**Hand-over after the visit: lidar mapping hexacopter**

The customer runs mapping crews at quarries and earthworks. They want a six-rotor drone that flies a planned route by itself and brings back lidar points and photographs together. They need 40 craft a year.

What they carry is settled:
- Lidar: 103.3 mm across, 72 mm long, 0.6 kg. Its base has a 1/4-20 thread and two 4 mm dowel holes 88.9 mm apart. It must scan across the flight line, with at least 300° of its circle clear of the craft.
- Inertial unit: 38 x 34 x 24 mm. Lidar and inertial unit must come off together and go back without a new alignment.
- Reflex camera with lens: 0.8 kg, 1/4-20 socket 5.5 mm deep. It must stay level through 45° of roll either way, and aim anywhere from level ahead to straight down.
- Two satellite antennas, 52 mm across, for position and heading. They must stand at least 1 m apart.

Targets:
- No more than 1.4 m in length or width with the propellers turning, and 650 mm high on the ground, to suit their landing boards and vans.
- Under 13 kg ready to fly, since one person sets it down.
- At least 10 minutes in the air, landing with a fifth of the charge left.
- Touchdown at 0.5 m/s on hard ground without damage.
- Batteries changed in the field by hand, without tools.
- On the ground, one push must cut all power, and so must a broken lead. The hand stays at least 300 mm from any blade. In flight, neither a knock on that control nor a break in its wiring may drop the craft.

They fly outdoors in dry weather only.

We have our own machining, sheet-metal, printing and electronics assembly. Regular suppliers cover castings, mouldings, composites, extrusions, rubber, springs, circuit boards and finishing.

## Design

## Endurance sets the mass

Two six-cell 10 Ah packs hold 22.2 V x 20 Ah = 444 Wh, of which 80% may be used. I budget 10.5 kg and estimate 1,700 W in hover: 444 x 0.8 / 1,700 = 12.5 minutes. Hover power grows with mass to the power 1.5, so at the 13 kg limit it would be 2.3 kW and 9.1 minutes. The flight time is therefore the harder limit.

Three load cases size the structure:
- 85 N of thrust at each motor pod.
- 160 N up into each leg, its share of a 3 g landing.
- 48 N down on the camera shelf in that landing.

## Six rotors, but room for a lidar and two antennas

| Choice | Alternative | Why it loses |
|---|---|---|
| Three arms, a rotor pair on each | Six arms, one rotor each | With 18-inch propellers in 1.4 m, a rotor at the front corner can stand 700 - 228.5 = 471 mm out. The discs then pass 14 mm apart, and arms fill all six sides of the frame |
| Antennas on two booms | Antennas on the dome | The rim is 268 mm across; 1 m is needed |
| Lidar at the nose | Lidar under the belly | Legs and camera would stand in its scan |
| Two-axis gimbal; the craft turns for pan | Three axes | A third motor and more hanging mass; upper and lower rotors already give yaw by a speed difference |
| 7075 aluminium tubes | Carbon tubes | Carbon saves about 180 g on arms and booms, which the targets do not need |

The pairs cost about a quarter of the lift. In return the hexagonal frame has six stations: three arms, two booms and the lidar. Rotor axes lie 462 mm from the centre, so neighbouring pods are 800 mm apart. The antennas lie 660 mm out and 1,143 mm apart.

## Rotor drive

Each motor is expected to pull 47 N. Less a quarter, six give 211 N, or 2.0 times the 103 N weight. That is 70 N a pod, within the 85 N load case. In hover each takes 1,700 / 6 = 283 W. At about 4,600 rpm, or 482 rad/s, that averages 0.59 N m before losses, against 0.6 rated and 0.95 peak. The lower rotors work harder than the upper ones, so the motors' temperature in a long hover is to be tested. By the same sum 11.4 kg takes 0.59 x 11.4 / 10.5 = 0.64 N m, over the rating, and thrust of 2.0 times the weight takes 0.59 x 2.0 = 1.18 N m, over the peak. Unless the losses, still to be measured, bring both under, larger motors are needed. Drive is direct, and each motor has its own two bearings. All six at 40 A draw 240 A; the two packs' fuses pass 300 A.

## Arms that are clamped, not drilled for bolts

An arm is a 20 x 1 mm tube held in two split clamps, 90 and 133 mm from the centre. At the outer clamp's face the moment is 85 x (462 - 137) = 27.6 N m. Over a section modulus of 270 mm³ that makes 102 MPa, about a fifth of 7075-T6's yield. The clamp halves stand 1 mm apart, so the bolts' pull goes into the tube. Dowels in the tube only set its angle.

## Legs that give before they hit

Each 10 x 1 mm skid reaches 162 mm past its leg plates to the foot. Its end bends at about 9.3 N/mm. With the rotors still carrying the weight, a 0.5 m/s touchdown takes 0.5 x √(10.5 / 37,200) = 8.4 mm and reaches about 3 g. The leg plates end 19 mm above the floor. That takes feet 27 mm deep: once the rotors have stopped, the weight adds to the blow, which then takes 11.6 mm, or about 17 mm at 11.4 kg with each rubber foot giving way at an estimated 16 N/mm. Feet 8 mm shallower would let the plates touch.

## Keeping lidar and inertial unit together

Both sit on one milled bracket. Each has a round dowel, which fixes its place, and a diamond pin, which fixes its angle and forgives an error in hole distance. The bracket slides between the centre plates. With the dome off and the leads unplugged, it draws out forwards after six screws.

## The gimbal

Eight dampers, rated 300 g each, carry about 2.2 kg. The roll motor alone would hold the yoke on two bearings 9 mm apart, so a 35 x 47 mm bearing stands ahead of it. In a landing the motor's rear bearing then sees 48 x 144.5 / 25 = 277 N, or 388 N at 4.2 g; its size bears about 590 N.

Both motors give 0.3 N m. I estimate that roll needs 0.22 and tilt 0.11, if the load is balanced. The roll bar therefore slides in its clamps, and the cradle's cross tube slides 5 mm each way.

## Materials and processes at 40 craft a year

No piece repays an injection mould.

| Pieces | Material | Process and its demands |
|---|---|---|
| Arms, booms, skids, gimbal tubes | 7075-T6 | Sawn tube; few cross holes |
| Centre, motor, leg and gimbal plates, deck | 7075-T6, 2 to 3 mm | Laser-cut; flat, through holes only |
| Arm, pod and gimbal clamps, elbows, lidar bracket, roll cage, camera shelf | 6061-T6 | Milled; rounded inside corners |
| Roll hub, idler housing and axle, plugs, spacers | 6061-T6 | Turned; bearing seat and its shoulder cut in one chucking |
| Propeller caps | 6061-T6 | Laser-cut; flat |
| Deck posts | Stainless 303 | Turned; 8 mm bar |
| Leg brackets | 5052-H32 | Laser-cut and bent; 3 mm inner radius |
| Dome | ASA | Formed hot over a raised tool; no undercuts |
| Side walls, battery tray, dome and antenna blocks, pod bands, skid clamps, lead guide, tube bushes | PA12 | Nylon powder printing; bosses and wells are free |
| Leg webs and covers | ABS, 1 mm | Laser-cut and rolled hot; one radius |
| Boards | FR4 | Etched and populated |
| Battery pads | Rubber | Laser-cut |

Motors, propellers, speed controllers, packs, radios, computer, dampers, bearings and screws are bought.

## Wires and the stop loop

Six 2.7 mm phase wires run inside each arm, past a bush at each end. Antenna coax runs inside the booms. Gimbal leads run outside, with slack across the dampers and both axes.

Two harnesses, one up each side of the packs, carry the motor signals and the supply of the flight controller, the GNSS receiver and the control receiver, each with its own plugs. With one alone, a plug that came loose in flight would drop the craft. The controller doesn't arm unless both are whole, and lands if one fails; this is to be tested by pulling each in turn with the propellers off.

The stop button lies in the left boom's end, 5.5 mm below the surface. Its two contacts stand in series in a loop that must be closed for either pack to switch on. Pressing it, or breaking one of its leads, kills every rail. In flight the controller bridges that loop by pulses.

## Assembly and service

1. Fit leg brackets, power board and speed controllers to the lower plate.
2. Bolt arms and booms down one station at a time, on a jig.
3. Add the upper plate, lidar bracket, side walls and computer.
4. Hang the balanced gimbal; bolt on the legs.
5. Fit deck, packs, dome, pod bands and propellers.

For a battery change, four captive thumb screws free the dome and one plug parts its four antennas. The packs are unplugged, unstrapped and slid out aft. A side wall slides out to reach its speed controller.

## Check against the brief

| Target | Verdict |
|---|---|
| 1.4 m, 650 mm high | Met: 1,257 x 1,150 mm over the discs, 596 mm to the whips |
| Under 13 kg | Met on the 10.5 kg budget; aluminium and cables may bring it to about 11.4 kg, to be weighed |
| 10 minutes | To be tested: 12.5 by estimate, 11 at 11.4 kg |
| Lidar 300° clear, across the line | Missed with the rotors turning, extent to be tested: about 336° expected clear of fixed parts; the turning blades also sweep about 60° of the circle and hide some points there, which leaves as little as 336 - 60 = 276° wholly clear. Question to the customer: are thinner points in those 60° acceptable? If not, the lidar must move about 390 mm forward, so that even the beams that lean 15° back pass ahead of the discs, at a cost in mass and balance: a shift of 0.6 x 390 / 10.5 = 22 mm takes the front motors to 0.59 x 484 / 462 = 0.62 N m in hover, over their rating. Weight must then move aft too, and motor temperature and flight time must be checked again |
| Lidar and inertial unit refitted unaligned | To be tested; they stay on one bracket |
| Camera 45° roll, level to straight down | Room is met: the rigid parts stay about 28 mm above the ground at full roll, though the camera's slack lead can touch it and must be tied higher; torque to be tested |
| Antennas 1 m apart | Met: 1,143 mm |
| 0.5 m/s touchdown | Missed until legs and gimbal are worked out for 37.2 x 11.6 / 103 = 4.2 g instead of 3 g, which is the landing with the rotors already stopped. The room under the leg plates is enough by estimate and to be tested: 8.4 of 19 mm used while the rotors carry the weight, about 17 mm with them stopped at 11.4 kg |
| Batteries without tools | Met |
| One push or a broken lead cuts power, 300 mm from blades | Distance met, over 350 mm; loop to be tested; the camera keeps its own cell, which the push doesn't cut. Question to the customer: may it stay live? If not, the camera must be fed from the packs |
| No drop in flight from the stop button or its wiring | To be tested; it depends on flight firmware still to be written |
| Dry weather | Met; the frame is open for cooling and must not fly in rain |
| 40 a year | Met; no process needs a larger batch |
| Planned route flown alone, points and photographs together | To be tested once the flight firmware is written; receivers, computer and camera trigger are in the model |

Known weak spots:
- The pods' twisting vibration, estimated at 75 to 90 Hz, lies within the rotors' range of speeds, and hover, at 4,600 / 60 = 77 Hz, falls right in it. Propellers must be balanced, and the arm tubes made stiffer in twist, which isn't in the model yet.
- The gimbal motors have no peak reserve, so a new lens means a new balance.
- The pod clamps' crowns are highly stressed, most of all where a dowel passes through, so their bolts stay at 0.5 N m. The stress at that torque is still to be worked out; if it is too high, the crowns must be thicker than their 5 mm.

The model below still has legs and gimbal sized for 3 g, and the lidar where it was. It can't be released until rotor motors, arm tubes, pod clamps and the camera's slack lead are settled as above, legs and gimbal are shown to bear 4.2 g, the customer has accepted the thinner points or the lidar has moved, and the customer has accepted the live camera or it is fed from the packs.

design.py (build123d, millimetres) builds the pieces and their assembly, and ends with product, the parts list, where each made piece names the folder of its shop programs. Its other words: bodies: what moves as one, the first standing still; joins: how the copies of a body hold; joints: a tree, each at 0 in the pose drawn; cables: drawn only; order: each copy with the way it comes from, and how far; show: about six seconds of the product at work; yearly: how many are made in a year; spec: the ratings, loads, sizes and flows of such a product; drives: what moves each axis; tools: tool points with their payload; balances: it walks, flies, swims or balances. Part 1 of 4:

FILE: design.py
"""Lidar mapping hexacopter: three arms with coaxial rotor pairs, two GNSS booms, a lidar at the nose, a two-axis camera gimbal.

The nose points to -y and the craft's left side to +x. The centre frame has six stations, 60 degrees apart, with a bay between each two.
"""
import functools
import math

from build123d import *


# ---- Materials and holes
HARD_ALLOY = "aluminium 7075-T6"  # tubes, deck and all plates of the airframe
ALLOY = "aluminium 6061-T6"
STAINLESS = "stainless steel 303"  # the deck's posts: stiff, and slim enough to stand clear of the packs
M3, M3_CORE, M3_CLOSE, M3_CLEAR = 3, 2.5, 3.2, 3.4
M4, M4_CORE, M4_CLOSE = 4, 3.3, 4.3
TRIPOD, TRIPOD_CLEAR = 6.35, 6.6  # 1/4-20 UNC
LEAD_IN, EDGE, PRESS, SLIP = 0.5, 0.3, 0.02, 0.05

# ---- Layout
ARM_Z = 402  # plane of arms and booms
ARM_R = 462  # centre to rotor axis
BOOM_R = 660  # centre to GNSS antenna
ARMS = (210, 330, 90)  # front right, front left, rear
BOOMS = (150, 30)
NOSE = 270
BAYS = (0, 60, 120, 180, 240, 300)
TUBE_D, TUBE_WALL = 20, 1
TUBE_START = 85  # inner end of arms and booms

# ---- Centre frame
PLATE_T = 2
FRAME_APOTHEM, LOBE_R, LOBE_W = 123, 140, 38
TAIL_R, TAIL_W = 206, 40
CLAMP_R = (90, 133)  # inner and outer clamp of a station
CLAMP_W, CLAMP_T, CLAMP_PITCH, CLAMP_GAP = 34, 8, 27, 1
ROOT_H = 16  # tube axis to centre plate
PIN_D, PIN_L, PIN_HOLE = 3, 8, 3.1  # dowels that clock a tube in its clamps
PILOT_L, PILOT_DEPTH, PILOT_DRILL = 6, 4, (2.8, 4.7)  # dowels that place the lower clamps on their plate
BUSH_L, BUSH_LIP = 3, 1  # edge guard in a tube's mouth
LOWER_TOP, UPPER_BOTTOM = ARM_Z - ROOT_H, ARM_Z + ROOT_H
LOWER_BOTTOM, UPPER_TOP = LOWER_TOP - PLATE_T, UPPER_BOTTOM + PLATE_T
WALL_R, WALL_T, WALL_L = 121, 2, 97
WALL_PLAY, STEM_PLAY, SLIDE_LEAD = 0.6, 0.3, 1  # side walls and lidar bracket slide in between the plates, which the tubes set 31.8 to 32.1 apart
WALL_H, STEM_TOP = 2 * ROOT_H - WALL_PLAY, ROOT_H - STEM_PLAY
BOSS_R, BOSS_PITCH, BOSS_W = 117, 80, 8  # screw bosses of a side wall
WALL_POST_R, WALL_POST_W = 110.5, 9  # inner face and width of its middle post
INSERT_D, INSERT_L = 4, 4  # heat-set insert M3
VENT_L, VENT_H, VENT_PITCH = 24, 10, 42
WAY_R, WAY_W, WAY_L, WAY_BAYS = 99, 13, 48, (0, 180, 240, 300)  # cable ways in the upper plate, and those with leads and a grommet
HATCH_W, HATCH_L = 44, 96  # fingers reach the power board's plugs through the upper plate
DROPS, DROP_D = [(-15, -73), (15, -73), (58, 42)], 16  # grommets in the lower plate
GUARD_WALL, GUARD_RIM, GUARD_LIP = 2, 2.5, 1.5  # section of the plates' grommets
AIR_D, AIR_SLOT, AIR_Y, AIR_WINDOW = 46, (60, 24), 62, (26, 18)  # openings of the lower plate

# ---- Motor pods
POD_H, POD_CLAMP_W, POD_CLAMP_T, POD_PITCH, POD_PLATE_T = 15, 46, 8, 40, 2.5
POD_R, POD_BACK, POD_NOTCH = 33.3, 24, 12
BAND_R, BAND_T, BAND_H, BAND_TIP = 35, 1.5, 38, 3.5
BAND_SCREWS, BAND_BOSS, BAND_PLAY = [(9, -27.5), (9, 27.5)], 8, 0.6
MOTOR_D, MOTOR_H, MOTOR_PCD, MOTOR_OPENING = 49, 47, 25, 11  # 4120 outrunner, four M3 on a 25 circle
MOTOR_FOOT, MOTOR_RIM, BELL_TOP = 6, 10, 37
STATOR_D, STATOR_BORE, STATOR_Z, STATOR_H, TEETH, POLES = 41, 15, 13, 20, 12, 14
MOTOR_SHAFT, MOTOR_BEARING_D, MOTOR_BEARING_W, MOTOR_BEARING_Z = 5, 11, 5, (3, 30)
MOTOR_Z = POD_H + POD_PLATE_T
PROP_D, HUB_D, HUB_T, PROP_PILOT, PROP_PITCH = 457, 24, 6, 4, 12  # 18 inch; hub with a 4 bore and two M3 12 apart
PROP_CAP_D, PROP_CAP_T = 20, 1.5
PROP_ANGLES = ((36, 31), (-45, -43), (88, 89))  # upper and lower blade of each pod, from +x
BLADE = [  # radius, leading edge, trailing edge, pitch angle, thickness
    (8.5, 7, -7, 0, 4.6), (26, 10, -11, 13, 4.2), (44, 14, -19, 20, 3.8), (62, 17, -26, 20, 3.4), (85, 17, -26, 16, 3), (110, 16, -24, 13, 2.7),
    (135, 15, -21, 11, 2.4), (160, 13, -18, 9, 2.1), (185, 11, -14, 8, 1.8), (205, 9, -11, 7, 1.5), (220, 7, -9, 7, 1.2), (PROP_D / 2, 3, -6, 7, 0.9)]
FOIL = ([(0.1, 0.4), (0.35, 0.6), (0.7, 0.45)], [(0.1, -0.27), (0.35, -0.4), (0.7, -0.27)])  # back and face: share of chord, share of thickness

# ---- GNSS booms
BOOM_OVER, BOLT_BACK = 8, 14  # the tube ends so far beyond the antenna's axis, and its cross bolt lies so far short of it
SOCKET_W, SOCKET_H, SOCKET_L, SOCKET_PLAY = 25, 25, 42, 0.3
CUP_Z, CUP_TOP, CUP_D = 12, 26, 45
GNSS_D, GNSS_H, GNSS_PITCH, GNSS_SLEEVE = 52, 16, 36, 20
COAX_HOLE, COAX_BACK, GROMMET_BORE, GROMMET_LIP = 6, 44, 4, 1.2  # the coax is threaded by its receiver's end, a straight MMCX plug 3.5 across
JACK_L, JACK_Z, JACK_GRIP = 6, 4, 5  # SMA jack, and how far the plug is screwed onto it
SMA_FLATS, SMA_PLUG_L, SMA_PITCH = 8, 7, 0.706
JACK_PLUG_R = GNSS_D / 2 + JACK_L - JACK_GRIP
SWITCH_D, SWITCH_L, SWITCH_BEZEL, BUTTON_D, BUTTON_H = 12, 16, (15, 2), 9, 2.5  # stop button in the left boom's end, M12 x 0.75
WELL_D, WELL_DEPTH, NUT_T = 18, 10, 2  # it lies at the bottom of a well that a finger enters, 5.5 under the block's end
GUIDE_L, GUIDE_BORE, GUIDE_PLAY = 26, 16, 0.6  # length, depth of bore and play of the sleeve round its terminals
STOP_LEAD_D, STOP_LEAD_HOLE, STOP_LEAD_Z = 2, 2.8, 4.6  # one lead from each contact passes over the cross bolt, the other under it

# ---- Dome and antennas
DOME_R, DOME_T, DOME_FLARE, DOME_RIM_R = 126, 1, 5, 134
DOME_Z = UPPER_TOP + 4  # the gap under the rim lets the cooling air out
DOME_BAYS, DOME_SCREW_R = (60, 120, 240, 300), 115
BLOCK_W, BLOCK_H, BLOCK_R, GLUE = 14, 20, 109, 0.1
BLOCK_LIFT, FOOT_D, FOOT_HOLE = 0.8, 8, 9  # a dome block clears the upper plate; its foot passes through it and stands on the side wall
FOOT_L = PLATE_T + WALL_PLAY
PEG_BAYS, PEG_AT, PEG_HOLE, PEG_D, PEG_TIP, PEG_L = (60, 300), (114, 11), 8, 7.7, 2, 8  # two tapered pegs let the dome down in one place only
THUMB_L, KEEPER_D, KEEPER_T, KEEPER_DEPTH = 40, 5.4, 0.5, 8  # a washer on each dome screw keeps it in the side wall
SMA_D, SMA_HOLE, SMA_L, SMA_SEAL = 6.35, 6.5, 12, 1.5  # long SMA bulkhead, 1/4-36 UNS, on a rubber washer; 7.5 stay free for the plug
WHIP_SEAT, WHIP_LEAN, WHIP_L, WHIP_D = 13, 48, 88, 3
STALK_SEAT, STALK_D, STALK_L, STALK_R, STALK_BEND, BALL_D = 40, 5, 30, 45, 38, 40
FERRULE_D, FERRULE_TOP, BOOT_D, BOOT_TOP = 6.5, 10, 7, 24  # the stalk's brass foot, and the boot above it

# ---- Under the dome
PACK_W, PACK_L, PACK_H, PACK_EDGE, PACK_X, PACK_Y = 65, 166, 53, 3, 33, 7
PACK_FRONT, PACK_BACK = PACK_Y - PACK_L / 2, PACK_Y + PACK_L / 2
TRAY_W, TRAY_T, TRAY_BACK, TRAY_APOTHEM, TRAY_SCREWS = 128, 4, 85, 89.5, (68, 116)
STOP_W, STOP_T, STOP_H = 74, 3, 26  # wall ahead of the packs
RAMP_X, RAMP_W, RAMP_H, RAMP_ANGLE, RAMP_TOP = 31, 12, 13.5, 25, 4  # ramps behind them: a stop under the straps, and the way out over the tail's lamp
PAD_T, PAD_X, PAD_L, STOP_PAD = 2, (3, 62), 132, (70, 18)
PACK_Z = UPPER_TOP + TRAY_T + PAD_T
STRAP_W, STRAP_T, STRAP_Y = 16, 1.2, 28
XT_X, XT_W, XT_L, XT_PITCH, XT_POLE, XT_UP, XT_DOWN, PLUG_H = 80, 14, 26, 37, 5.5, 13, 4, 12  # AS150U panel socket: two poles and four signal pins
POST_D, POST_L, STUD_L, STUD_DEPTH = 8, 70, 16, 6
DECK_W, DECK_L, DECK_T = 156, 128, 3  # loaded, it bends and sways from 260 Hz up; the rotors turn at 71 to 108 Hz, and their blades pass at twice that
DECK_Z = UPPER_TOP + POST_L
DECK_TOP = DECK_Z + DECK_T
DECK_UNITS = {  # centre, size, spacing of its two screws along x and y
    "GNSS receiver": ((54, 0), (36, 70, 14), (0, 50)), "Control receiver": ((-52, 0), (26, 44, 11), (0, 30)),
    "Video transmitter": ((0, -47), (44, 24, 11), (30, 0)), "Data radio": ((0, 47), (44, 24, 11), (30, 0)),
    "Antenna socket": ((-52, 36), (32, 24, 12), (26, 0))}
QUAD_W, QUAD_DEPTH, QUAD_H, QUAD_PITCH, QUAD_KEY = 19, 7, 9, 9, 3  # four BMA contacts: the dome's leads part here at each change of packs, 5,000 times in 1,000 hours
BOARD_T, BOARD_R, BOARD_PITCH = 1.6, 3, 45  # boards: M3 on a 45 square
POWER_D, POWER_T, POWER_LIFT = 112, 2, 6
POWER_TOP = LOWER_TOP + POWER_LIFT + POWER_T
FLIGHT_W, FLIGHT_LIFT = 64, 10
SOFT_D, SOFT_TAP = 7, 4  # soft mounts: 2 of rubber between the tapped ends take out the motors' whine
FLIGHT_TOP = DECK_TOP + FLIGHT_LIFT + BOARD_T
LINK_W, LINK_L, LINK_Y, LINK_PITCH, LINK_LIFT = 56, 34, -100, (46, 24), 10  # lidar interface board
LINK_TOP = UPPER_TOP + LINK_LIFT + BOARD_T
ESC_R, ESC_W, ESC_L, ESC_H, ESC_PHASE, ESC_POLE = 98, 24, 46, 11, 6, 17
ESC_PAD_R, ESC_PAD_V, ESC_SIGNAL_R, PACK_PAD_R = 49, 10, 50, 35  # wire pads of the power board
ESC_PAD_HOLE, PACK_PAD_HOLE = 3, 4.4
CONNECTORS = {  # keyed JST wire-to-board pairs: the socket's length, width and height, and the height with the plug in
    **{f"GH{pins}": (1.25 * pins + 3.25, 4.25, 4, 7) for pins in (3, 4, 5, 15)}, "XH2": (7.4, 5.75, 7, 9.8), "PH8": (17.9, 4.5, 6, 8)}
POWER_PLUGS = {  # kind, place and turn on the board
    "avionics": ("GH15", 0, 4, 0), "reserve": ("GH15", 0, -12, 0), "tail": ("GH4", -11, 39, 0), "gimbal": ("XH2", 11, 39, 0), "lidar": ("XH2", -11, -39, 0), "computer": ("XH2", 11, -39, 0),
    "left pack": ("GH4", 32, -15, 90), "right pack": ("GH4", -32, 15, 270), "stop": ("GH4", 32, 15, 90), "interlock": ("GH5", 0, 31.5, 0)}
FLIGHT_PLUGS = {"power": ("GH15", -27, 0, 90), "reserve": ("GH15", 0, -12, 0), "gnss": ("GH5", 27, -9, 270), "gimbal": ("GH5", 27, 9, 270), "radio": ("GH4", 8, 27, 0), "control": ("GH3", -8, 27, 0),
                "video": ("GH3", 0, -27, 180), "computer": ("GH3", 12, -27, 180), "interlock": ("GH5", -12, -27, 180)}
LINK_PLUGS = {"lidar": ("PH8", 7, 11, 0), "power": ("XH2", -11, 11, 0), "timing": ("GH3", 2, -11, 0), "sync": ("GH3", 12, -11, 0), "ethernet": ("GH4", -9, -8, 0)}

# ---- Nose and underside
LIDAR_D, LIDAR_H, LIDAR_WINDOW, LIDAR_DOWELS, LIDAR_DOWEL = 103.3, 72, (19, 55), 88.9, 4  # VLP-16 base: 1/4-20 and two dowels
LIDAR_R, LIDAR_RISE = 150, 8
LIDAR_SEAMS, SEAM_W = (11, 62), 0.8  # where base and cap meet the rings that hold the window
SPINDLE_D, SPINDLE_BORE, SPINDLE_Z, SPINDLE_H = 24, 10, 12, 7  # stator of the lidar's own motor
LIDAR_DOWEL_L, LIDAR_PIN_DEPTH, LIDAR_SHANK = 12, 5.5, 6  # the round dowel, the holes in the lidar's base, and the diamond pin's shank
LIDAR_LAND, IMU_LAND = 0.8, 0.5  # each unit sits on a round dowel and a diamond pin, which take up 0.17 and 0.08 of error in their distance
DIAMOND_FLANK, DIAMOND_EASE, DIAMOND_NECK = 30, 0.01, 0.5  # a diamond pin's head is ground to g6, with a grinding relief under it
DIAMOND_ROOM = 0.3  # between its tip and the floor of the unit's hole, which keeps it captive
BAR_W, BAR_T, CHANNEL_W, CHANNEL_FLOOR, CHANNEL_R = 100, 8, 18, 14, 4.5  # lidar bracket
BRACKET_BACK = CLAMP_R[0] - CLAMP_T / 2
KEEL_W, KEEL_H, KEEL_PLAY = 16, 2.5, 0.5  # its keel reaches through the lower plate and carries the inertial unit
IMU_R, IMU_W, IMU_L, IMU_H, IMU_SCREWS, IMU_DOWELS = sum(CLAMP_R) / 2, 38, 34, 24, 12, 26
IMU_Z = LOWER_TOP - KEEL_H - IMU_H / 2
PC_W, PC_L, PC_H, PC_Y, PC_GAP, PC_PITCH, PC_EAR = 70, 90, 23, -7, 5, (82, 60), 2
PC_FRONT, PC_Z = PC_Y - PC_L / 2, LOWER_BOTTOM - PC_GAP - PC_H / 2
PC_PORTS = {"inertial": -28, "flight": 5, "gnss": 15, "supply": 25}  # places along its front face
PORT_D, PORT_DEPTH, PORT_PLUG = 5, 5, (7, 11)  # keyed push-pull plugs
RJ45, RJ45_BOOT = (11.7, 8.1, 12), (14, 12, 27)  # width, height and length of the plug's nose and its angled boot
ARMING_W, ARMING_L, ARMING_H, ARMING_Y, ARMING_PITCH = 38, 52, 12.5, 179, 30

# ---- Legs and skids
LEG_T, LEG_GAP = 3, 56
LEG_OUTER, LEG_INNER = ((-60, 134), 275), ((-70, 119), 264)  # centre (x, z) and radius of the two edges
LEG_CROWN = ((30, 343), (85, 367), (120, 346))
LEG_BOLTS = ((67, 352), (91, 349), (106, 344))  # M4
SPACER_D, SPACER_ARC, SPACER_ANGLES, SPACER_TAP = 6, 278.5, (39, 19, 0), 10
WEB_R, WEB_T, WEB_SPAN, WEB_PLAY, TAB_W, TAB_ANGLES = 272, 1, (-17, 51), 0.1, 2.8, (48, 27, 5, -7)
TAB_REACH = LEG_GAP / 2 + LEG_T - 0.5
RIVET_D, RIVET_L, RIVET_HEAD, RIVET_ANGLES = 3.2, 8, (6, 1.5), (18, 0)  # push rivets; their legs back the web between its tabs
RIVET_BARB, RIVET_SLIT = 4, 1.2  # the legs spring out behind the plate
BRACKET_T, BRACKET_X, BRACKET_FOOT, BRACKET_H, BRACKET_R = 3, (56, 114), (62, 39), 48, 4
BRACKET_FLANGE = [(BRACKET_X[0], -BRACKET_H / 2), (BRACKET_FOOT[0], -BRACKET_FOOT[1]), (LEG_BOLTS[-1][0], -BRACKET_H), (BRACKET_X[1], -BRACKET_H + 3)]
BRACKET_BOLTS = [(x, y) for x in (63, 80) for y in (-14, 14)]
COVER_R, COVER_SPAN, COVER_TABS, COVER_SLOTS, COVER_SLOT = 282, (29, 49), (32, 46), (36, 45), (20, 9)
SKID_D, SKID_L, SKID_X, SKID_Z, SKID_PLAY = 10, 400, 185, 27, 0.2
SKID_CAP_D, SKID_CAP_L, SKID_CLAMP_D, SKID_CLAMP_L, SKID_EAR = 16, 20, 13.6, 8, 9
SOLE_D, FOOT_BACK, LEG_STROKE = 11, -7, 19  # the skids' ends spring this far before a leg plate touches
SKID_PEG, SKID_PEG_D, SKID_PEG_L, SKID_LEAN = 10, 4.5, 2.5, 20  # a peg on each skid clamp keeps the feet upright

# ---- Gimbal
GIMBAL_T, GIMBAL_H = 3, 13  # its plates; tube axis to plate
CAP_R, CAP_EAR = 12.5, 9  # outer half of its tube clamps
HANGERS = [(x, y) for x in (-50, 50) for y in (-64, 64)]
ISOLATOR_W, ISOLATOR_L, ISOLATOR_WINDOW = 112, 144, (44, 68)
ISOLATOR_TOP = LOWER_BOTTOM - LEG_GAP
DAMPER_D, DAMPER_H, DAMPER_NECK, DAMPER_LIP = 15, 12, 7, 9
DAMPER_Y = -1  # over the centre of mass of all that hangs on them
DAMPERS = [(x, DAMPER_Y + s * y) for x in (-35, 35) for s in (-1, 1) for y in (35.5, 52.5)]
CARRIER_W, CARRIER_L = 86, 121
CARRIER_Z = ISOLATOR_TOP + DAMPER_H
CARRIER_SLEEVE, CARRIER_CLAMPS = 18, (-3, 45)
CONTROLLER, CONTROLLER_Y, CONTROLLER_PITCH = (46, 34, 10), 21, 28
SPINE_Z, SPINE_Y = CARRIER_Z - CARRIER_SLEEVE - GIMBAL_H, (-107, 124)
STRUT_L, STRUT_Y = 110, 110  # post and side arms are one tube
ELBOW_W, ELBOW_L, ELBOW_FLOOR, EAR_L, EAR_W, SLIT, PINCH_R = 25, 38, 14, 21, 13, 1.5, 16
AXIS_Z, TILT_Y, TILT_POSE = 149, -53, 6
CAMERA_AT = (21, 9)  # the camera body's middle lies so far behind and above the tilt axis, which then runs through the cradle's centre of mass
BAR_SHIFT = -7  # the roll bar is set off centre in its clamps, against the tilt motor's weight
TIE_W, TIE_T, LEAD_D, LOOM_D = 2.5, 1, 3, 6.6  # cable ties round one lead and round three
POST_TIE, BAR_TIES, ARM_TIE, CROSS_TIE = 258, (16, 64), 28, -66  # places along their tubes
PANCAKE_D, PANCAKE_H, PANCAKE_FOOT, PANCAKE_BEARING_Z = 63, 24, 6, (4, 13)  # 5208 gimbal motor, four M3 on a 25 circle
PAD_R, MOUNT_W = 19, 36  # round end and width of the gimbal's plates
MOUNT_CLAMPS, IDLER_CLAMPS, ROLL_CLAMP = (56, 86), (42, 62), 38  # from the motor's or idler's axis
MOUNT_Y = STRUT_Y + GIMBAL_H
CAGE_T, CAGE_D, CAGE_LIP, CAGE_WAIST, CAGE_SLOT, CAGE_SINK = 9, 55, 43, 24, (32, 12), 4  # the cage holds the roll axis ahead of its motor
ROLL_BORE, ROLL_OD, ROLL_W, ROLL_RING = 35, 47, 7, 2  # bearing 6807
ROLL_SEAT, ROLL_JOURNAL = ROLL_OD - PRESS, ROLL_BORE + PRESS / 2  # both rings are pressed, so the bearing has C3 play
ROLL_HUB_L, ROLL_SHOULDER, BELL_BORE = 12, (38, 4), 5
SPIGOT_D, SPIGOT_L = MOTOR_OPENING - 0.2, 2  # of roll hub and idler axle, in the openings of their plates
BAR_Y = MOUNT_Y - PANCAKE_H - ROLL_HUB_L - GIMBAL_T - GIMBAL_H
ARM_OVER = 20  # side arms behind the roll bar
YOKE_X = 131
CHEEK_X = YOKE_X - GIMBAL_H - GIMBAL_T - PANCAKE_H  # outer face of the cradle
CHEEK_TOP, CHEEK_R, CROSS_Y, CROSS_Z = 26, 12, -30, -67  # from the camera body's middle
TRIM = 5  # the cross tube slides so far fore and aft in the cheeks, for balance
PLUG_FLANGE, PLUG_L, PLUG_PITCH, PLUG_TAP = 2, 16, 10, 9
IDLER_D, IDLER_T, IDLER_LIP, AXLE_FLANGE, AXLE_D = 34, 8, 14, 5, 10
IDLER_BORE, IDLER_OD, IDLER_W, IDLER_FLOAT = 8, 16, 5, 0.5  # bearing 688; it floats so far each way, and the tilt motor locates the cradle
SHELF_W, SHELF_Y, SHELF_T, SHELF_LIP, SHELF_SLEEVE, SHELF_CLAMP = 50, (-52, 34), 6, 3, 12, 16
TRIPOD_Y, TRIPOD_SLOT, HEAD_SEAT, HEAD_SINK = -4, 10, 6, 3.2
TRIPOD_DEPTH, TRIPOD_WASHER = 5.5, 0.8  # ISO 1222: the screw stands 4.3 above the shelf
CAMERA_X, CAMERA_Y, CAMERA_Z, PRISM_Z, GRIP_W, GRIP_Y = (-72, 54), (-26, 30), 36, 58, 30, -50
SHOE, LUG, LUG_Z = (20, 20, 4), (6, 12, 7), 26
EYECUP, EYECUP_Z = (32, 20, 10), 42
PRISM = ((CAMERA_Z - 10, 66, 62), (PRISM_Z, 32, 46))  # height, width and length of the prism housing's foot and top
FLASH_Y, FLASH_Z = -5, 46  # the folded flash lies ahead of and above its seam
LENS_D, LENS_Y, CAMERA_MASS = 70, (-38, -111), (-8, -23, 3)
SENSOR, SENSOR_Y = (24, 16, 6), 22

BASE = (Align.CENTER, Align.CENTER, Align.MIN)
HANG = (Align.CENTER, Align.CENTER, Align.MAX)
UP, DOWN = (0, 0, 1), (0, 0, -1)


def polar(r, angle, side=0.0):
    """The point r along a direction and so far to its left."""
    c, s = math.cos(math.radians(angle)), math.sin(math.radians(angle))
    return r * c - side * s, r * s + side * c


def corners(w, l, x=0.0, y=0.0):
    return [(x + a * w / 2, y + b * l / 2) for a in (-1, 1) for b in (-1, 1)]


def station_bolts(angle):
    return [polar(r, angle, s * CLAMP_PITCH / 2) for r in CLAMP_R for s in (-1, 1)]


def on_leg(radius, angle):
    return tuple(c + p for c, p in zip(LEG_INNER[0], polar(radius, angle)))


def unit_screws(name):
    (x, y), _, (dx, dy) = DECK_UNITS[name]
    return [(x + s * dx / 2, y + s * dy / 2) for s in (-1, 1)]


def section(points):
    """A half section of (radius, height) corners, to be revolved about z."""
    with BuildSketch(Plane.XZ) as half:
        Polygon(*points, align=None)
    return half.sketch


ROOT_BOLTS = [p for a in (*ARMS, *BOOMS) for p in station_bolts(a)]
NOSE_SCREWS = station_bolts(NOSE)
TOP_HOLES = ROOT_BOLTS + NOSE_SCREWS[2:]  # none lies under the interface board
PILOTS = [polar(r, a) for a in (*ARMS, *BOOMS) for r in CLAMP_R]
DECK_POSTS = corners(*(2 * v for v in polar(CLAMP_R[0], BOOMS[1], CLAMP_PITCH / 2)))  # they stand on studs in four inner saddles
WALL_SCREWS = [polar(BOSS_R, a, s * BOSS_PITCH / 2) for a in BAYS for s in (-1, 1)]
PC_HOLES = corners(*PC_PITCH, y=PC_Y)
DOME_SCREWS = [polar(DOME_SCREW_R, a) for a in DOME_BAYS]
PEGS = [polar(PEG_AT[0], a, PEG_AT[1]) for a in PEG_BAYS]
TRAY_HOLES = corners(*TRAY_SCREWS)
MOTOR_HOLES = [polar(MOTOR_PCD / 2, a) for a in (0, 90, 180, 270)]
BOARD_HOLES = corners(BOARD_PITCH, BOARD_PITCH)
LINK_HOLES = corners(*LINK_PITCH, y=LINK_Y)
XT_SCREWS = corners(2 * XT_X, XT_PITCH)
ARMING_SCREWS = [(s * ARMING_PITCH / 2, ARMING_Y) for s in (-1, 1)]
LEG_SPACERS = [on_leg(SPACER_ARC, a) for a in SPACER_ANGLES]
LEG_TABS = [on_leg(r + WEB_T / 2, a) for r, angles in ((WEB_R, TAB_ANGLES), (COVER_R, COVER_TABS)) for a in angles]
LEG_RIVETS = [on_leg(WEB_R - WEB_PLAY - RIVET_BARB / 2, a) for a in RIVET_ANGLES]
LEG_PEG = tuple(c + p for c, p in zip((SKID_X, SKID_Z), polar(SKID_PEG, 90 - SKID_LEAN)))
DOME_SEATS = [Rot(0, 0, a) * Rot(0, lean, 0) for lean, ways in ((WHIP_SEAT, (0, 180)), (STALK_SEAT, (270, 90))) for a in ways]


# ======== Centre frame

def frame_outline(tail):
    with BuildSketch() as outline:
        RegularPolygon(FRAME_APOTHEM, 6, major_radius=False, rotation=30)
        with PolarLocations(LOBE_R / 2, 6, 30):
            Rectangle(LOBE_R, LOBE_W)
        if tail:
            with Locations((0, TAIL_R / 2)):
                Rectangle(TAIL_W, TAIL_R)
        fillet(outline.vertices(), 3)
    return outline.sketch


def make_lower_plate():
    """Carries legs and gimbal, and spreads the speed controllers' heat."""
    with BuildPart() as plate:
        extrude(frame_outline(tail=False), PLATE_T)
        with BuildSketch():
            with Locations(*ROOT_BOLTS, *NOSE_SCREWS, *WALL_SCREWS, *DOME_SCREWS, *HANGERS, *BOARD_HOLES, *PC_HOLES, *[(s * x, y) for s in (-1, 1) for x, y in BRACKET_BOLTS]):
                Circle(M3_CLEAR / 2)
            with Locations(*PILOTS):
                Circle(M3_CLOSE / 2)
            with Locations(polar(LOBE_R, NOSE)):
                RectangleRounded(KEEL_W + 2 * KEEL_PLAY, 2 * (LOBE_R - BRACKET_BACK + 2), 1.5)  # open to the nose
            with Locations(*DROPS):
                Circle(DROP_D / 2)
            Circle(AIR_D / 2)
            with Locations((0, AIR_Y)):
                SlotOverall(*AIR_SLOT)
            with Locations(*[Rot(0, 0, a) * Pos(sum(CLAMP_R) / 2, 0, 0) for a in (*ARMS, *BOOMS)]):
                RectangleRounded(*AIR_WINDOW, 5)
        extrude(amount=PLATE_T, mode=Mode.SUBTRACT)
    return plate.part


def make_upper_plate():
    with BuildPart() as plate:
        extrude(frame_outline(tail=True), PLATE_T)
        with BuildSketch():
            with Locations(*TOP_HOLES, *LINK_HOLES, *XT_SCREWS, *ARMING_SCREWS, *TRAY_HOLES):
                Circle(M3_CLEAR / 2)
            with Locations(*DOME_SCREWS):
                Circle(FOOT_HOLE / 2)
            with Locations(*PEGS):
                Circle(PEG_HOLE / 2)
            RectangleRounded(HATCH_W, HATCH_L, 10)
            with PolarLocations(WAY_R, 6):
                SlotOverall(WAY_L, WAY_W, rotation=90)
            with PolarLocations(XT_X, 2):
                RectangleRounded(XT_W + 0.6, XT_L + 0.6, 2)
            with Locations(*corners(2 * PACK_X + PACK_W + 3.4, 2 * STRAP_Y)):
                SlotOverall(STRAP_W + 5, 4, rotation=90)
        extrude(amount=PLATE_T, mode=Mode.SUBTRACT)
    return plate.part


def pilot_hole():
    """A blind, reamed hole for a dowel, which is pressed down to the end of the reaming."""
    Cylinder((PIN_D - PRESS) / 2, PILOT_DEPTH, align=HANG, mode=Mode.SUBTRACT)
    Cylinder(PILOT_DRILL[0] / 2, PILOT_DRILL[1], align=HANG, mode=Mode.SUBTRACT)


def clamp_half(width, height, thickness, pitch, hole, pinned=False, piloted=False):
    """Half of a tube clamp. The tube runs along z, the plate lies at y = height."""
    with BuildPart() as half:
        with BuildSketch():
            with Locations((0, (height + CLAMP_GAP / 2) / 2)):
                RectangleRounded(width, height - CLAMP_GAP / 2, 1)
            Circle(TUBE_D / 2, mode=Mode.SUBTRACT)
        extrude(amount=thickness / 2, both=True)
        with Locations(Plane.ZX.offset(height)):
            with GridLocations(0, pitch, 1, 2):
                Hole(hole / 2)
            if pinned:
                Hole((PIN_D - PRESS) / 2)
            if piloted:
                pilot_hole()
    return half.part


def make_root_clamp():
    return clamp_half(CLAMP_W, ROOT_H, CLAMP_T, CLAMP_PITCH, M3_CLOSE, piloted=True)


def make_root_saddle():
    """The upper half, tapped through. Bolts from below pinch the tube, so arms and booms stay set while the upper plate is off."""
    return clamp_half(CLAMP_W, ROOT_H, CLAMP_T, CLAMP_PITCH, M3, pinned=True)


def make_pod_clamp():
    """The halves stand apart, so all of the bolts' pull grips the tube: at 0.5 N m a bolt, a pod holds about 15 N m of twist."""
    return clamp_half(POD_CLAMP_W, POD_H, POD_CLAMP_T, POD_PITCH, M3_CLOSE)


def make_pod_saddle():
    """The one half in each pod that carries the dowel, which sets the pod upright before it is clamped."""
    return clamp_half(POD_CLAMP_W, POD_H, POD_CLAMP_T, POD_PITCH, M3_CLOSE, pinned=True)


def make_tapped_clamp():
    """Its holes are tapped through: the plate's screws enter from one end, the pinch screws from the other."""
    return clamp_half(CLAMP_W, GIMBAL_H, CLAMP_T, CLAMP_PITCH, M3)


def make_cage_clamp():
    """The cap on the gimbal's post; the roll cage lies on its back."""
    return clamp_half(CLAMP_W, GIMBAL_H, CLAMP_T, CLAMP_PITCH, M3_CLOSE)


def make_gimbal_clamp():
    """The cap over a tapped clamp. With its screws eased, the tube slides for balance and the plate stays on."""
    with BuildPart() as cap:
        with BuildSketch() as outline:
            with Locations((0, (CAP_EAR + CLAMP_GAP / 2) / 2)):
                RectangleRounded(CLAMP_W, CAP_EAR - CLAMP_GAP / 2, 1)
            Circle(CAP_R)
            with Locations((0, CLAMP_GAP / 2)):
                Rectangle(CLAMP_W, CLAMP_W, align=(Align.CENTER, Align.MAX), mode=Mode.SUBTRACT)
            fillet([v for v in outline.vertices() if abs(v.Y - CAP_EAR) < 0.01 and abs(v.X) < CAP_R], 3.5)
            Circle(TUBE_D / 2, mode=Mode.SUBTRACT)
        extrude(amount=CLAMP_T / 2, both=True)
        with Locations(Plane.ZX.offset(CAP_EAR)), GridLocations(0, CLAMP_PITCH, 1, 2):
            Hole(M3_CLOSE / 2)
    return cap.part


def make_side_wall():
    """Closes one bay, and slides out to free its speed controller. Its middle post takes the squeeze of a dome screw.

    Panel, bosses and post each have a lead-in on the edge that enters under the upper plate."""
    top = WALL_H - ROOT_H
    with BuildPart() as wall:
        for r, width, places in ((WALL_R - WALL_T, WALL_L, [0]), (BOSS_R - BOSS_W / 2, BOSS_W, [-BOSS_PITCH / 2, BOSS_PITCH / 2]), (WALL_POST_R, WALL_POST_W, [0])):
            with BuildSketch(*[Plane.XZ.offset(y) for y in places]):
                Polygon((r, -ROOT_H), (WALL_R, -ROOT_H), (WALL_R, top), (r + SLIDE_LEAD, top), (r, top - SLIDE_LEAD), align=None)
            extrude(amount=width / 2, both=True)
        fillet(wall.edges().filter_by(Axis.Z).group_by(Axis.X)[-1], 0.5)
        with Locations((DOME_SCREW_R, 0)):
            Hole((M3_CLEAR + 0.2) / 2)
        with Locations((BOSS_R, 0, -ROOT_H)), GridLocations(0, BOSS_PITCH, 1, 2):
            Cylinder(INSERT_D / 2, INSERT_L + 2, align=BASE, mode=Mode.SUBTRACT)
        with Locations((DOME_SCREW_R, 0, -ROOT_H)):
            Cylinder(KEEPER_D / 2 + 0.2, KEEPER_DEPTH, align=BASE, mode=Mode.SUBTRACT)
        with BuildSketch(Plane.YZ.offset(WALL_R)):
            with GridLocations(VENT_PITCH, 0, 2, 1):
                SlotOverall(VENT_L, VENT_H)
        extrude(amount=-WALL_T, mode=Mode.SUBTRACT)
    return wall.part


def edge_guard(width, length):
    """A grommet in a round or oval hole of this size. The plate's underside lies at z = 0."""
    def oval(grow):
        return SlotOverall(length + 2 * grow, width + 2 * grow, rotation=90) if length > width else Circle(width / 2 + grow)

    with BuildPart() as grommet:
        with BuildSketch(Plane.XY.offset(-GUARD_LIP), Plane.XY.offset(PLATE_T)):
            oval(GUARD_RIM)
        extrude(amount=GUARD_LIP)
        with BuildSketch():
            oval(0)
        extrude(amount=PLATE_T)
        faces = grommet.faces().sort_by(Axis.Z)
        chamfer(faces[0].edges() + faces[-1].edges(), 1)
        with BuildSketch():
            oval(-GUARD_WALL)
        extrude(amount=PLATE_T + GUARD_LIP, both=True, mode=Mode.SUBTRACT)
    return grommet.part


def make_plate_grommet():
    return edge_guard(DROP_D, DROP_D)


def make_way_grommet():
    return edge_guard(WAY_W, WAY_L)


def bracket_outline():
    with BuildSketch() as outline:
        with Locations(((BRACKET_BACK + LIDAR_R) / 2, 0)):
            Rectangle(LIDAR_R - BRACKET_BACK, CLAMP_W)
        with Locations((LIDAR_R - BAR_T / 2, 0)):
            Rectangle(BAR_T, BAR_W)
        fillet([v for v in outline.vertices() if abs(v.Y) < CLAMP_W and BRACKET_BACK + 1 < v.X < LIDAR_R - 1], 7)
        fillet([v for v in outline.vertices() if abs(v.Y) > CLAMP_W or v.X < BRACKET_BACK + 1], 1)
    return outline.sketch


IMU_HOLES, IMU_PINS = ([(IMU_R + s * pitch / 2, 0) for s in (-1, 1)] for pitch in (IMU_SCREWS, IMU_DOWELS))
LIDAR_PIN_HOLES = [(-LIDAR_DOWELS / 2, LIDAR_DOWEL), (LIDAR_DOWELS / 2, PIN_D)]  # place and size: the round dowel, and the diamond pin's shank


def make_lidar_bracket():
    """A stem between the centre plates, and a cross bar with the lidar's seat at x = LIDAR_R.

    Lidar and inertial unit each sit on a dowel and a diamond pin in it. It draws out forwards with them, so they keep their alignment.
    It stands on the lower plate. The upper plate's free lobe, about 100 from the nearest clamps, follows its two screws down onto it."""
    with BuildPart() as bracket:
        extrude(Pos(0, 0, -ROOT_H) * bracket_outline(), ROOT_H + STEM_TOP)
        with Locations((BRACKET_BACK, 0, -ROOT_H)):
            Box(LIDAR_R - BRACKET_BACK, KEEL_W, KEEL_H, align=(Align.MIN, Align.CENTER, Align.MAX))
        with BuildSketch(Plane.XZ):  # lead-ins of the stem's end, above and below
            for z, lead, way in ((STEM_TOP, SLIDE_LEAD, -1), (-ROOT_H - KEEL_H, SLIDE_LEAD + KEEL_H, 1)):
                Polygon(*[(BRACKET_BACK, z), (BRACKET_BACK + lead, z), (BRACKET_BACK, z + way * lead)][::way], align=None)
        extrude(amount=CLAMP_W / 2, both=True, mode=Mode.SUBTRACT)
        with BuildSketch(Plane.XY.offset(ROOT_H)):
            with Locations((BRACKET_BACK, 0)):
                RectangleRounded(2 * (LIDAR_R - BAR_T - BRACKET_BACK), CHANNEL_W, CHANNEL_R)
        extrude(amount=CHANNEL_FLOOR - 2 * ROOT_H, mode=Mode.SUBTRACT)
        keel = Plane.XY.offset(-ROOT_H - KEEL_H).reverse()
        for face, holes in ((Plane.XY.offset(STEM_TOP), station_bolts(0)[2:]), (Plane.XY.offset(-ROOT_H).reverse(), station_bolts(0)), (keel, IMU_HOLES)):
            with Locations(face), Locations(*holes):
                Cylinder(M3_CORE / 2, SPACER_TAP + 2, align=HANG, mode=Mode.SUBTRACT)
                Cylinder(M3 / 2, SPACER_TAP, align=HANG, mode=Mode.SUBTRACT)
        with Locations(keel), Locations(*IMU_PINS):
            pilot_hole()
        with Locations(Plane.YZ.offset(LIDAR_R)), Locations((0, LIDAR_RISE)):
            Cylinder(TRIPOD_CLEAR / 2, BAR_T, align=HANG, mode=Mode.SUBTRACT)
            for y, d in LIDAR_PIN_HOLES:
                with Locations((y, 0)):
                    Cylinder((d - PRESS) / 2, BAR_T, align=HANG, mode=Mode.SUBTRACT)
    return bracket.part


# ======== Tubes

ARM_L, BOOM_L = ARM_R + POD_BACK - TUBE_START, BOOM_R + BOOM_OVER - TUBE_START
ARM_HOLES = [(CLAMP_R[0] - TUBE_START, PIN_HOLE), (ARM_R - POD_PITCH / 2 - TUBE_START, PIN_HOLE)]  # place and size, upper wall only
BOOM_HOLES = [ARM_HOLES[0], (BOOM_R - COAX_BACK - TUBE_START, COAX_HOLE)]
BOOM_BOLT = BOOM_R - BOLT_BACK - TUBE_START
SPINE_L = SPINE_Y[1] - SPINE_Y[0]
ROLL_BAR_L = 2 * (YOKE_X - ELBOW_FLOOR)
CROSS_L = 2 * (CHEEK_X - GIMBAL_T - PLUG_FLANGE)


def tube(length, d=TUBE_D, holes=(), bolt=None):
    """A tube along x from the origin."""
    with BuildPart() as piece:
        with BuildSketch(Plane.YZ):
            Circle(d / 2)
            Circle(d / 2 - TUBE_WALL, mode=Mode.SUBTRACT)
        extrude(amount=length)
        for x, size in holes:
            with Locations((x, 0, 0)):
                Cylinder(size / 2, d, align=BASE, mode=Mode.SUBTRACT)
        if bolt:
            with Locations((bolt, 0, 0)):
                Cylinder(M3_CLOSE / 2, 2 * d, rotation=(90, 0, 0), mode=Mode.SUBTRACT)
    return piece.part


def make_tube_bush():
    """Bonded into a tube's mouth, z = 0, it keeps the wires off the cut edge."""
    seat = TUBE_D / 2 - TUBE_WALL - GLUE
    with BuildPart() as bush:
        revolve(section([(seat - 1, -BUSH_L), (seat, -BUSH_L), (seat, 0), (TUBE_D / 2, 0), (TUBE_D / 2, BUSH_LIP), (seat - 1, BUSH_LIP)]), Axis.Z)
        fillet(bush.edges().filter_by(GeomType.CIRCLE).group_by(Axis.Z)[-1].sort_by(SortBy.RADIUS)[0], 0.9)
    return bush.part


def make_arm_tube():
    return tube(ARM_L, holes=ARM_HOLES)


def make_boom_tube():
    return tube(BOOM_L, holes=BOOM_HOLES, bolt=BOOM_BOLT)


def make_skid():
    return tube(SKID_L, SKID_D)


def make_gimbal_spine():
    return tube(SPINE_L)


def make_gimbal_strut():
    return tube(STRUT_L)


def make_roll_bar():
    return tube(ROLL_BAR_L)


def make_cross_tube():
    return tube(CROSS_L)


def pillar(d, length):
    """A round spacer, tapped M3 at both ends."""
    with BuildPart() as piece:
        Cylinder(d / 2, length, align=BASE)
        chamfer(piece.edges().filter_by(GeomType.CIRCLE), EDGE)
        for end in (Plane.XY.offset(length), Plane.XY.reverse()):
            with Locations(end):
                Cylinder(M3_CORE / 2, SPACER_TAP + 2, align=HANG, mode=Mode.SUBTRACT)
                Cylinder(M3 / 2, SPACER_TAP, align=HANG, mode=Mode.SUBTRACT)
    return piece.part


def make_spacer():
    return pillar(SPACER_D, LEG_GAP)


def make_deck_post():
    return pillar(POST_D, POST_L)


# ======== Motor pods

def make_motor_plate():
    """The pod band lies round its nose."""
    with BuildPart() as plate:
        with BuildSketch() as outline:
            Circle(POD_R)
            Rectangle(2 * POD_R, 3 * POD_R, align=(Align.MAX, Align.CENTER), mode=Mode.SUBTRACT)
            Polygon((0, 3 - POD_R), (0, POD_R - 3), (-6, POD_R - 3), (-POD_BACK, POD_BACK), (-POD_BACK, -POD_BACK), (-6, 3 - POD_R), align=None)
            fillet([v for v in outline.vertices() if v.X < -1], 4)
            fillet([v for v in outline.vertices() if abs(v.X) < 0.1 and abs(v.Y) < POD_R - 1], 1.7)
            with Locations((POD_BACK + POD_R / 2, 0)):
                RectangleRounded(POD_R, POD_NOTCH, 2, mode=Mode.SUBTRACT)  # the phase wires turn into the tube here
            Circle(MOTOR_OPENING / 2, mode=Mode.SUBTRACT)
            with Locations(*MOTOR_HOLES, *corners(POD_PITCH, POD_PITCH), *BAND_SCREWS):
                Circle(M3_CLEAR / 2, mode=Mode.SUBTRACT)
        extrude(amount=POD_PLATE_T)
    return plate.part


def make_pod_band():
    """Its two bosses stand between the motor plates, and are screwed to the upper one."""
    inner, boss_h = BAND_R - BAND_T, 2 * POD_H - BAND_PLAY
    with BuildPart() as band:
        with BuildSketch():
            Circle(BAND_R)
            Circle(inner, mode=Mode.SUBTRACT)
            Rectangle(2 * BAND_R, 3 * BAND_R, align=(Align.MAX, Align.CENTER), mode=Mode.SUBTRACT)
            with GridLocations(0, BAND_R + inner, 1, 2):
                Rectangle(BAND_TIP, BAND_T, align=(Align.MAX, Align.CENTER))
        extrude(amount=BAND_H / 2, both=True)
        with BuildSketch(Plane.XY.offset(POD_H)):
            for x, y in BAND_SCREWS:
                SlotCenterPoint((x, 1.5 * y), (x, y), BAND_BOSS)
            Circle(inner + BAND_T / 2, mode=Mode.INTERSECT)
        extrude(amount=-boss_h)
        with Locations(Plane.XY.offset(POD_H)), Locations(*BAND_SCREWS):
            Cylinder(INSERT_D / 2, INSERT_L, align=HANG, mode=Mode.SUBTRACT)
            Hole((M3_CLEAR + 0.2) / 2)
    return band.part


def make_motor_base():
    r, top, seat = MOTOR_D / 2, MOTOR_BEARING_Z[1] + MOTOR_BEARING_W, MOTOR_BEARING_D / 2
    with BuildPart() as base:
        revolve(section([(seat, 0), (r - 0.5, 0), (r, 0.5), (r, MOTOR_RIM), (r - 1.5, MOTOR_RIM), (r - 1.5, 3), (16, 3), (16, MOTOR_FOOT), (STATOR_BORE / 2, MOTOR_FOOT),
                         (STATOR_BORE / 2, top), (seat, top), (seat, MOTOR_BEARING_Z[1]), (seat - 1, MOTOR_BEARING_Z[1]),
                         (seat - 1, MOTOR_BEARING_Z[0] + MOTOR_BEARING_W), (seat, MOTOR_BEARING_Z[0] + MOTOR_BEARING_W)]), Axis.Z)
        with Locations(*corners(POD_PITCH, POD_PITCH)):
            Cylinder(8, MOTOR_RIM - 2, align=BASE, mode=Mode.SUBTRACT)  # cooling openings
        with Locations((r, 0, 3)):
            Box(8, POD_NOTCH - 1, 5, align=BASE, mode=Mode.SUBTRACT)  # lead exit
        with Locations(*MOTOR_HOLES):
            Hole(M3 / 2)
    return base.part


def laminations(d, bore, z, height, tooth):
    with BuildPart() as stack:
        with BuildSketch(Plane.XY.offset(z)):
            Circle(d / 2)
            Circle(d / 2 - 1.5, mode=Mode.SUBTRACT)
            with PolarLocations(d / 2, TEETH, 180 / TEETH):
                Rectangle(5, 2, mode=Mode.SUBTRACT)
            with PolarLocations(d / 2 - 1, TEETH):
                Rectangle(d / 2 - bore / 2 - 2, tooth, align=(Align.MAX, Align.CENTER))
            Circle(bore / 2 + 3)
            Circle(bore / 2, mode=Mode.SUBTRACT)
        extrude(amount=height)
    return stack.part


def coils(d, bore, z, height, tooth):
    with BuildPart() as copper:
        revolve(section([(bore / 2 + 3.3, z - 3), (d / 2 - 3.5, z - 3), (d / 2 - 2, z - 1), (d / 2 - 2, z + height + 1), (d / 2 - 3.5, z + height + 2.5), (bore / 2 + 3.3, z + height + 2.5)]), Axis.Z)
        with Locations((0, 0, z)):
            with PolarLocations(d / 4, TEETH):
                Box(d / 2, tooth + 0.1, height, align=BASE, mode=Mode.SUBTRACT)
        with Locations((0, 0, z - 2)):
            with PolarLocations(d / 4, TEETH, 180 / TEETH):
                Box(d / 2, 0.8, 2 * height, align=BASE, mode=Mode.SUBTRACT)
    return copper.part


def magnets(outer, stator, z, height):
    with BuildPart() as ring:
        revolve(section([(stator / 2 + 0.4, z), (outer / 2, z), (outer / 2, z + height + 1), (stator / 2 + 0.4, z + height + 1)]), Axis.Z)
        with Locations((0, 0, z)), PolarLocations(outer / 2, POLES):
            Box(10, 2, height, align=BASE, mode=Mode.SUBTRACT)
    return ring.part


def shielded_bearing(bore, d, w):
    """A ball bearing inside a bought motor: both rings and the shields between them."""
    a, b = bore / 2 + 0.02, d / 2
    with BuildPart() as bearing:
        revolve(section([(a, 0), (a + 1, 0), (a + 1, 0.4), (b - 1, 0.4), (b - 1, 0), (b, 0), (b, w), (b - 1, w), (b - 1, w - 0.4), (a + 1, w - 0.4), (a + 1, w), (a, w)]), Axis.Z)
    return bearing.part


def make_motor_stator():
    return laminations(STATOR_D, STATOR_BORE, STATOR_Z, STATOR_H, 2.8)


def make_motor_windings():
    return coils(STATOR_D, STATOR_BORE, STATOR_Z, STATOR_H, 2.8)


def make_motor_bearing():
    return shielded_bearing(MOTOR_SHAFT, MOTOR_BEARING_D, MOTOR_BEARING_W)


def make_motor_magnets():
    return magnets(MOTOR_D - 3, STATOR_D, STATOR_Z, STATOR_H)


def make_motor_bell():
    r = MOTOR_D / 2
    with BuildPart() as bell:
        revolve(section([(r - 1.5, MOTOR_RIM + 0.5), (r, MOTOR_RIM + 0.5), (r, BELL_TOP), (r - 1.5, BELL_TOP)]), Axis.Z)
    return bell.part


def make_motor_hub():
    """The bell's spoked cap with the shaft, its collar and the propeller's pilot."""
    r, s, low, high = MOTOR_D / 2, MOTOR_SHAFT / 2, MOTOR_BEARING_Z[0] - 0.03, MOTOR_BEARING_Z[1] + MOTOR_BEARING_W + 0.03
    with BuildPart() as hub:
        revolve(section([(0, 0.5), (s + 1, 0.5), (s + 1, low), (s, low), (s, high), (s + 1, high), (s + 1, 39), (10, 39), (11, 42), (r - 3, BELL_TOP), (r, BELL_TOP),
                         (r, BELL_TOP + 1), (r - 2, BELL_TOP + 3), (12, MOTOR_H - 2), (10, MOTOR_H - 2), (10, MOTOR_H), (PROP_PILOT / 2, MOTOR_H),
                         (PROP_PILOT / 2, MOTOR_H + 4.5), (PROP_PILOT / 2 - LEAD_IN, MOTOR_H + 5), (0, MOTOR_H + 5)]), Axis.Z)
        with PolarLocations(17, 5, 18):
            Cylinder(5.5, 3 * MOTOR_H, mode=Mode.SUBTRACT)
        with Locations((0, 0, MOTOR_H)), GridLocations(PROP_PITCH, 0, 2, 1):
            Cylinder(M3 / 2, 6.5, align=HANG, mode=Mode.SUBTRACT)
    return hub.part

def propeller(hand):
    """Two blades along x, thrust toward +z; hand 1 turns anticlockwise seen from above."""
    with BuildPart() as blade:
        for r, lead, trail, angle, thick in BLADE:
            nose, tail = (Vector(hand * y, y * math.tan(math.radians(angle))) for y in (lead, trail))
            with BuildSketch(Plane.YZ.offset(r)):
                with BuildLine():
                    for side in FOIL:
                        Spline(nose, *[nose + (tail - nose) * along + Vector(0, rise * thick) for along, rise in side], tail)
                make_face()
        loft()
    with BuildPart() as prop:
        Cylinder(HUB_D / 2, HUB_T, rotation=(0, 0, 90))
        with PolarLocations(0, 2):
            add(blade.part)
        Hole(PROP_PILOT / 2 + 0.02)
        with GridLocations(PROP_PITCH, 0, 2, 1):
            Hole(M3_CLOSE / 2)
    return prop.part


def make_upper_propeller():
    return propeller(1)


def make_lower_propeller():
    return propeller(-1)


def make_propeller_cap():
    with BuildPart() as cap:
        with BuildSketch():
            Circle(PROP_CAP_D / 2)
            with GridLocations(PROP_PITCH, 0, 2, 1):
                Circle(M3_CLOSE / 2, mode=Mode.SUBTRACT)
        extrude(amount=PROP_CAP_T)
    return cap.part


# ======== GNSS booms

def make_antenna_block():
    """A socket on the boom's end, with a cup that the antenna closes."""
    with BuildPart() as block:
        with BuildSketch(Plane.YZ):
            RectangleRounded(SOCKET_W, SOCKET_H, 5)
        extrude(amount=SOCKET_L / 2, both=True)
        revolve(section([(0, CUP_Z), (CUP_D / 2, CUP_Z), (GNSS_D / 2, CUP_TOP), (GNSS_D / 2 - 2, CUP_TOP), (CUP_D / 2 - 1.5, CUP_Z + 2), (0, CUP_Z + 2)]), Axis.Z)
        with Locations((0, 0, CUP_Z)), GridLocations(0, GNSS_PITCH, 1, 2):
            Cylinder(3.5, CUP_TOP - CUP_Z, align=BASE)
            Hole(M3_CLEAR / 2)
        with Locations(Plane.YZ.offset(BOOM_OVER)):
            Cylinder((TUBE_D + SOCKET_PLAY) / 2, SOCKET_L, align=HANG, mode=Mode.SUBTRACT)
        chamfer(block.edges().filter_by(GeomType.CIRCLE).filter_by(lambda e: abs(e.radius - (TUBE_D + SOCKET_PLAY) / 2) < 0.01).sort_by(Axis.X)[0], LEAD_IN)
        with Locations((-BOLT_BACK, 0, 0)):
            Cylinder(M3_CLEAR / 2, 2 * SOCKET_W, rotation=(90, 0, 0), mode=Mode.SUBTRACT)
    return block.part


def make_switch_block():
    """The left boom's antenna block. The stop button is sunk in its end, 350 clear of the nearest blade: a wall, post or branch meets the block."""
    with BuildPart() as block:
        add(make_antenna_block())
        with Locations(Plane.YZ.offset(SOCKET_L / 2)):
            CounterBoreHole((SWITCH_D + SOCKET_PLAY) / 2, WELL_D / 2, WELL_DEPTH, SOCKET_L / 2 - BOOM_OVER)
        chamfer(block.edges().filter_by(GeomType.CIRCLE).filter_by(lambda e: abs(e.radius - WELL_D / 2) < 0.01).sort_by(Axis.X)[-1], LEAD_IN)
    return block.part


def make_lead_guide():
    """A sleeve on the stop switch, against its nut at z = 0. It covers the terminals, and takes each lead past the cross bolt in a hole of its own."""
    with BuildPart() as guide:
        Cylinder((TUBE_D - GUIDE_PLAY) / 2 - TUBE_WALL, GUIDE_L, align=HANG)
        chamfer(guide.edges().sort_by(Axis.Z)[0], SLIDE_LEAD)
        Cylinder((SWITCH_D + GUIDE_PLAY) / 2, GUIDE_BORE, align=HANG, mode=Mode.SUBTRACT)
        with GridLocations(0, 2 * STOP_LEAD_Z, 1, 2):
            Hole(STOP_LEAD_HOLE / 2)
        with Locations((0, 0, NUT_T - BOOM_OVER - BOLT_BACK)):
            Cylinder((M3_CLEAR + 0.2) / 2, TUBE_D, rotation=(0, 90, 0), mode=Mode.SUBTRACT)
    return guide.part


def make_arming_switch():
    """Its bezel bears on z = 0."""
    with BuildPart() as switch:
        Cylinder(SWITCH_BEZEL[0] / 2, SWITCH_BEZEL[1], align=BASE)
        chamfer(switch.edges().sort_by(Axis.Z)[-1], 1)
        Cylinder(SWITCH_D / 2, SWITCH_L, align=HANG)
        with Locations((0, 0, SWITCH_BEZEL[1])):
            Cylinder(BUTTON_D / 2, 2 * BUTTON_H, align=HANG, mode=Mode.SUBTRACT)
    return switch.part


def make_arming_button():
    with BuildPart() as button:
        with Locations((0, 0, SWITCH_BEZEL[1] + BUTTON_H)):
            Cylinder(BUTTON_D / 2, 3 * BUTTON_H, align=HANG)
        fillet(button.edges().sort_by(Axis.Z)[-1], 1)
    return button.part


def make_grommet():
    """As it sits in the boom's wall, about the boom's axis."""
    with BuildPart() as grommet:
        Cylinder(COAX_HOLE / 2 + GROMMET_LIP, TUBE_D, align=BASE)
        Cylinder(TUBE_D / 2 + GROMMET_LIP, TUBE_D, rotation=(0, 90, 0), mode=Mode.INTERSECT)
        Cylinder(TUBE_D / 2 - TUBE_WALL - GROMMET_LIP, TUBE_D, rotation=(0, 90, 0), mode=Mode.SUBTRACT)
        with Locations((-TUBE_D / 2, 0, 0)):
            add(tube(TUBE_D, holes=[(TUBE_D / 2, COAX_HOLE)]), mode=Mode.SUBTRACT)
        Hole(GROMMET_BORE / 2)
    return grommet.part


def make_gnss_antenna():
    with BuildPart() as antenna:
        Cylinder(GNSS_D / 2, GNSS_H, align=BASE)
        fillet(antenna.edges().sort_by(Axis.Z)[-1], 8)
        with Locations(Plane.YZ.offset(-GNSS_D / 2 - JACK_L)), Locations((0, JACK_Z)):
            Cylinder(SMA_D / 2, JACK_L + 2, align=BASE)
        with GridLocations(0, GNSS_PITCH, 1, 2):
            Cylinder(M3 / 2, 7, align=BASE, mode=Mode.SUBTRACT)
    return antenna.part


def make_gnss_plug():
    """The coax's SMA plug; its mouth lies at z = 0."""
    with BuildPart() as plug:
        Cylinder(0.6 * SMA_FLATS, SMA_PLUG_L, align=BASE)
        chamfer(plug.edges().filter_by(GeomType.CIRCLE), 1)
        with BuildSketch():
            RegularPolygon(SMA_FLATS / 2, 6, major_radius=False)
        extrude(amount=SMA_PLUG_L, mode=Mode.INTERSECT)
        Cylinder(SMA_D / 2, JACK_GRIP, align=BASE, mode=Mode.SUBTRACT)
    return plug.part


# ======== Dome

def dome_section(radius):
    """Half of the solid under the dome's outer or inner face: the sphere, its flare and the rim."""
    flare, rim = DOME_FLARE + DOME_R - radius, DOME_T - DOME_R + radius
    lean = math.degrees(math.asin((DOME_T + DOME_FLARE) / (DOME_R + DOME_FLARE)))
    toe = polar(DOME_R + DOME_FLARE, lean)[0]
    with BuildSketch(Plane.XZ) as half:
        with BuildLine():
            RadiusArc(polar(radius, lean), (0, radius), -radius)
            RadiusArc(polar(radius, lean), (toe, rim), -flare)
            Polyline((toe, rim), (DOME_RIM_R, rim), (DOME_RIM_R, -1), (0, -1), (0, radius))
        make_face()
    return half.sketch


def make_dome():
    with BuildPart() as dome:
        revolve(dome_section(DOME_R), Axis.Z)
        revolve(dome_section(DOME_R - DOME_T), Axis.Z, mode=Mode.SUBTRACT)
        chamfer(dome.edges().filter_by(GeomType.CIRCLE).group_by(SortBy.RADIUS)[-1].sort_by(Axis.Z)[-1], EDGE)
        with Locations(*DOME_SEATS):
            Cylinder(SMA_HOLE / 2, 2 * DOME_R, align=BASE, mode=Mode.SUBTRACT)
    return dome.part


def dome_block(pegged):
    """Its outer face is glued to the dome, and z = 0 is the upper plate's top. The dome screw draws its foot onto the side wall's post, so no plate is bent.

    For gluing, the four blocks are screwed to a spare frame with its side walls, and the dome's rim is centred on it on 4 mm shims."""
    extra = PEG_AT[1] + PEG_D / 2 + 1 - BLOCK_W / 2 if pegged else 0
    with BuildPart() as block:
        with BuildSketch(Plane.XY.offset(BLOCK_LIFT)):
            with Locations((BLOCK_R + DOME_R / 2, extra / 2)):
                RectangleRounded(DOME_R, BLOCK_W + extra, 3)
        extrude(amount=BLOCK_H - BLOCK_LIFT)
        with Locations((0, 0, DOME_Z - UPPER_TOP)):
            Sphere(DOME_R - DOME_T - GLUE, rotation=(0, 0, 180), mode=Mode.INTERSECT)
        with Locations((DOME_SCREW_R, 0, -FOOT_L)):
            Cylinder(FOOT_D / 2, FOOT_L + BLOCK_LIFT, align=BASE)
        chamfer(block.edges().sort_by(Axis.Z)[0], EDGE)
        if pegged:
            with Locations((*PEG_AT, -PLATE_T)):
                Cylinder(PEG_D / 2, PLATE_T + BLOCK_LIFT, align=BASE)
                Cone(PEG_TIP / 2, PEG_D / 2, PEG_L - PLATE_T, align=HANG)
        with Locations((DOME_SCREW_R, 0, -FOOT_L)):
            Hole((M3_CLEAR + 0.2) / 2)
            Cylinder(INSERT_D / 2, INSERT_L + 1, align=BASE, mode=Mode.SUBTRACT)
    return block.part


def make_dome_block():
    return dome_block(pegged=False)


def make_peg_block():
    return dome_block(pegged=True)


def sma_foot():
    with BuildPart() as foot:
        Cylinder(SMA_D / 2, SMA_L, align=HANG)
        with BuildSketch():
            RegularPolygon(SMA_FLATS / 2, 6, major_radius=False)
        extrude(amount=3)
    return foot.part


def make_whip_antenna():
    with BuildPart() as whip:
        add(sma_foot())
        with Locations((0, 0, 4)):
            Sphere(3)
            Cylinder(WHIP_D / 2, WHIP_L, rotation=(0, WHIP_LEAN, 0), align=BASE)
    return whip.part


BALL = Pos(STALK_R, 0, STALK_L) * Rot(0, STALK_BEND, 0) * Pos(-STALK_R, 0, BALL_D / 2 + 4)
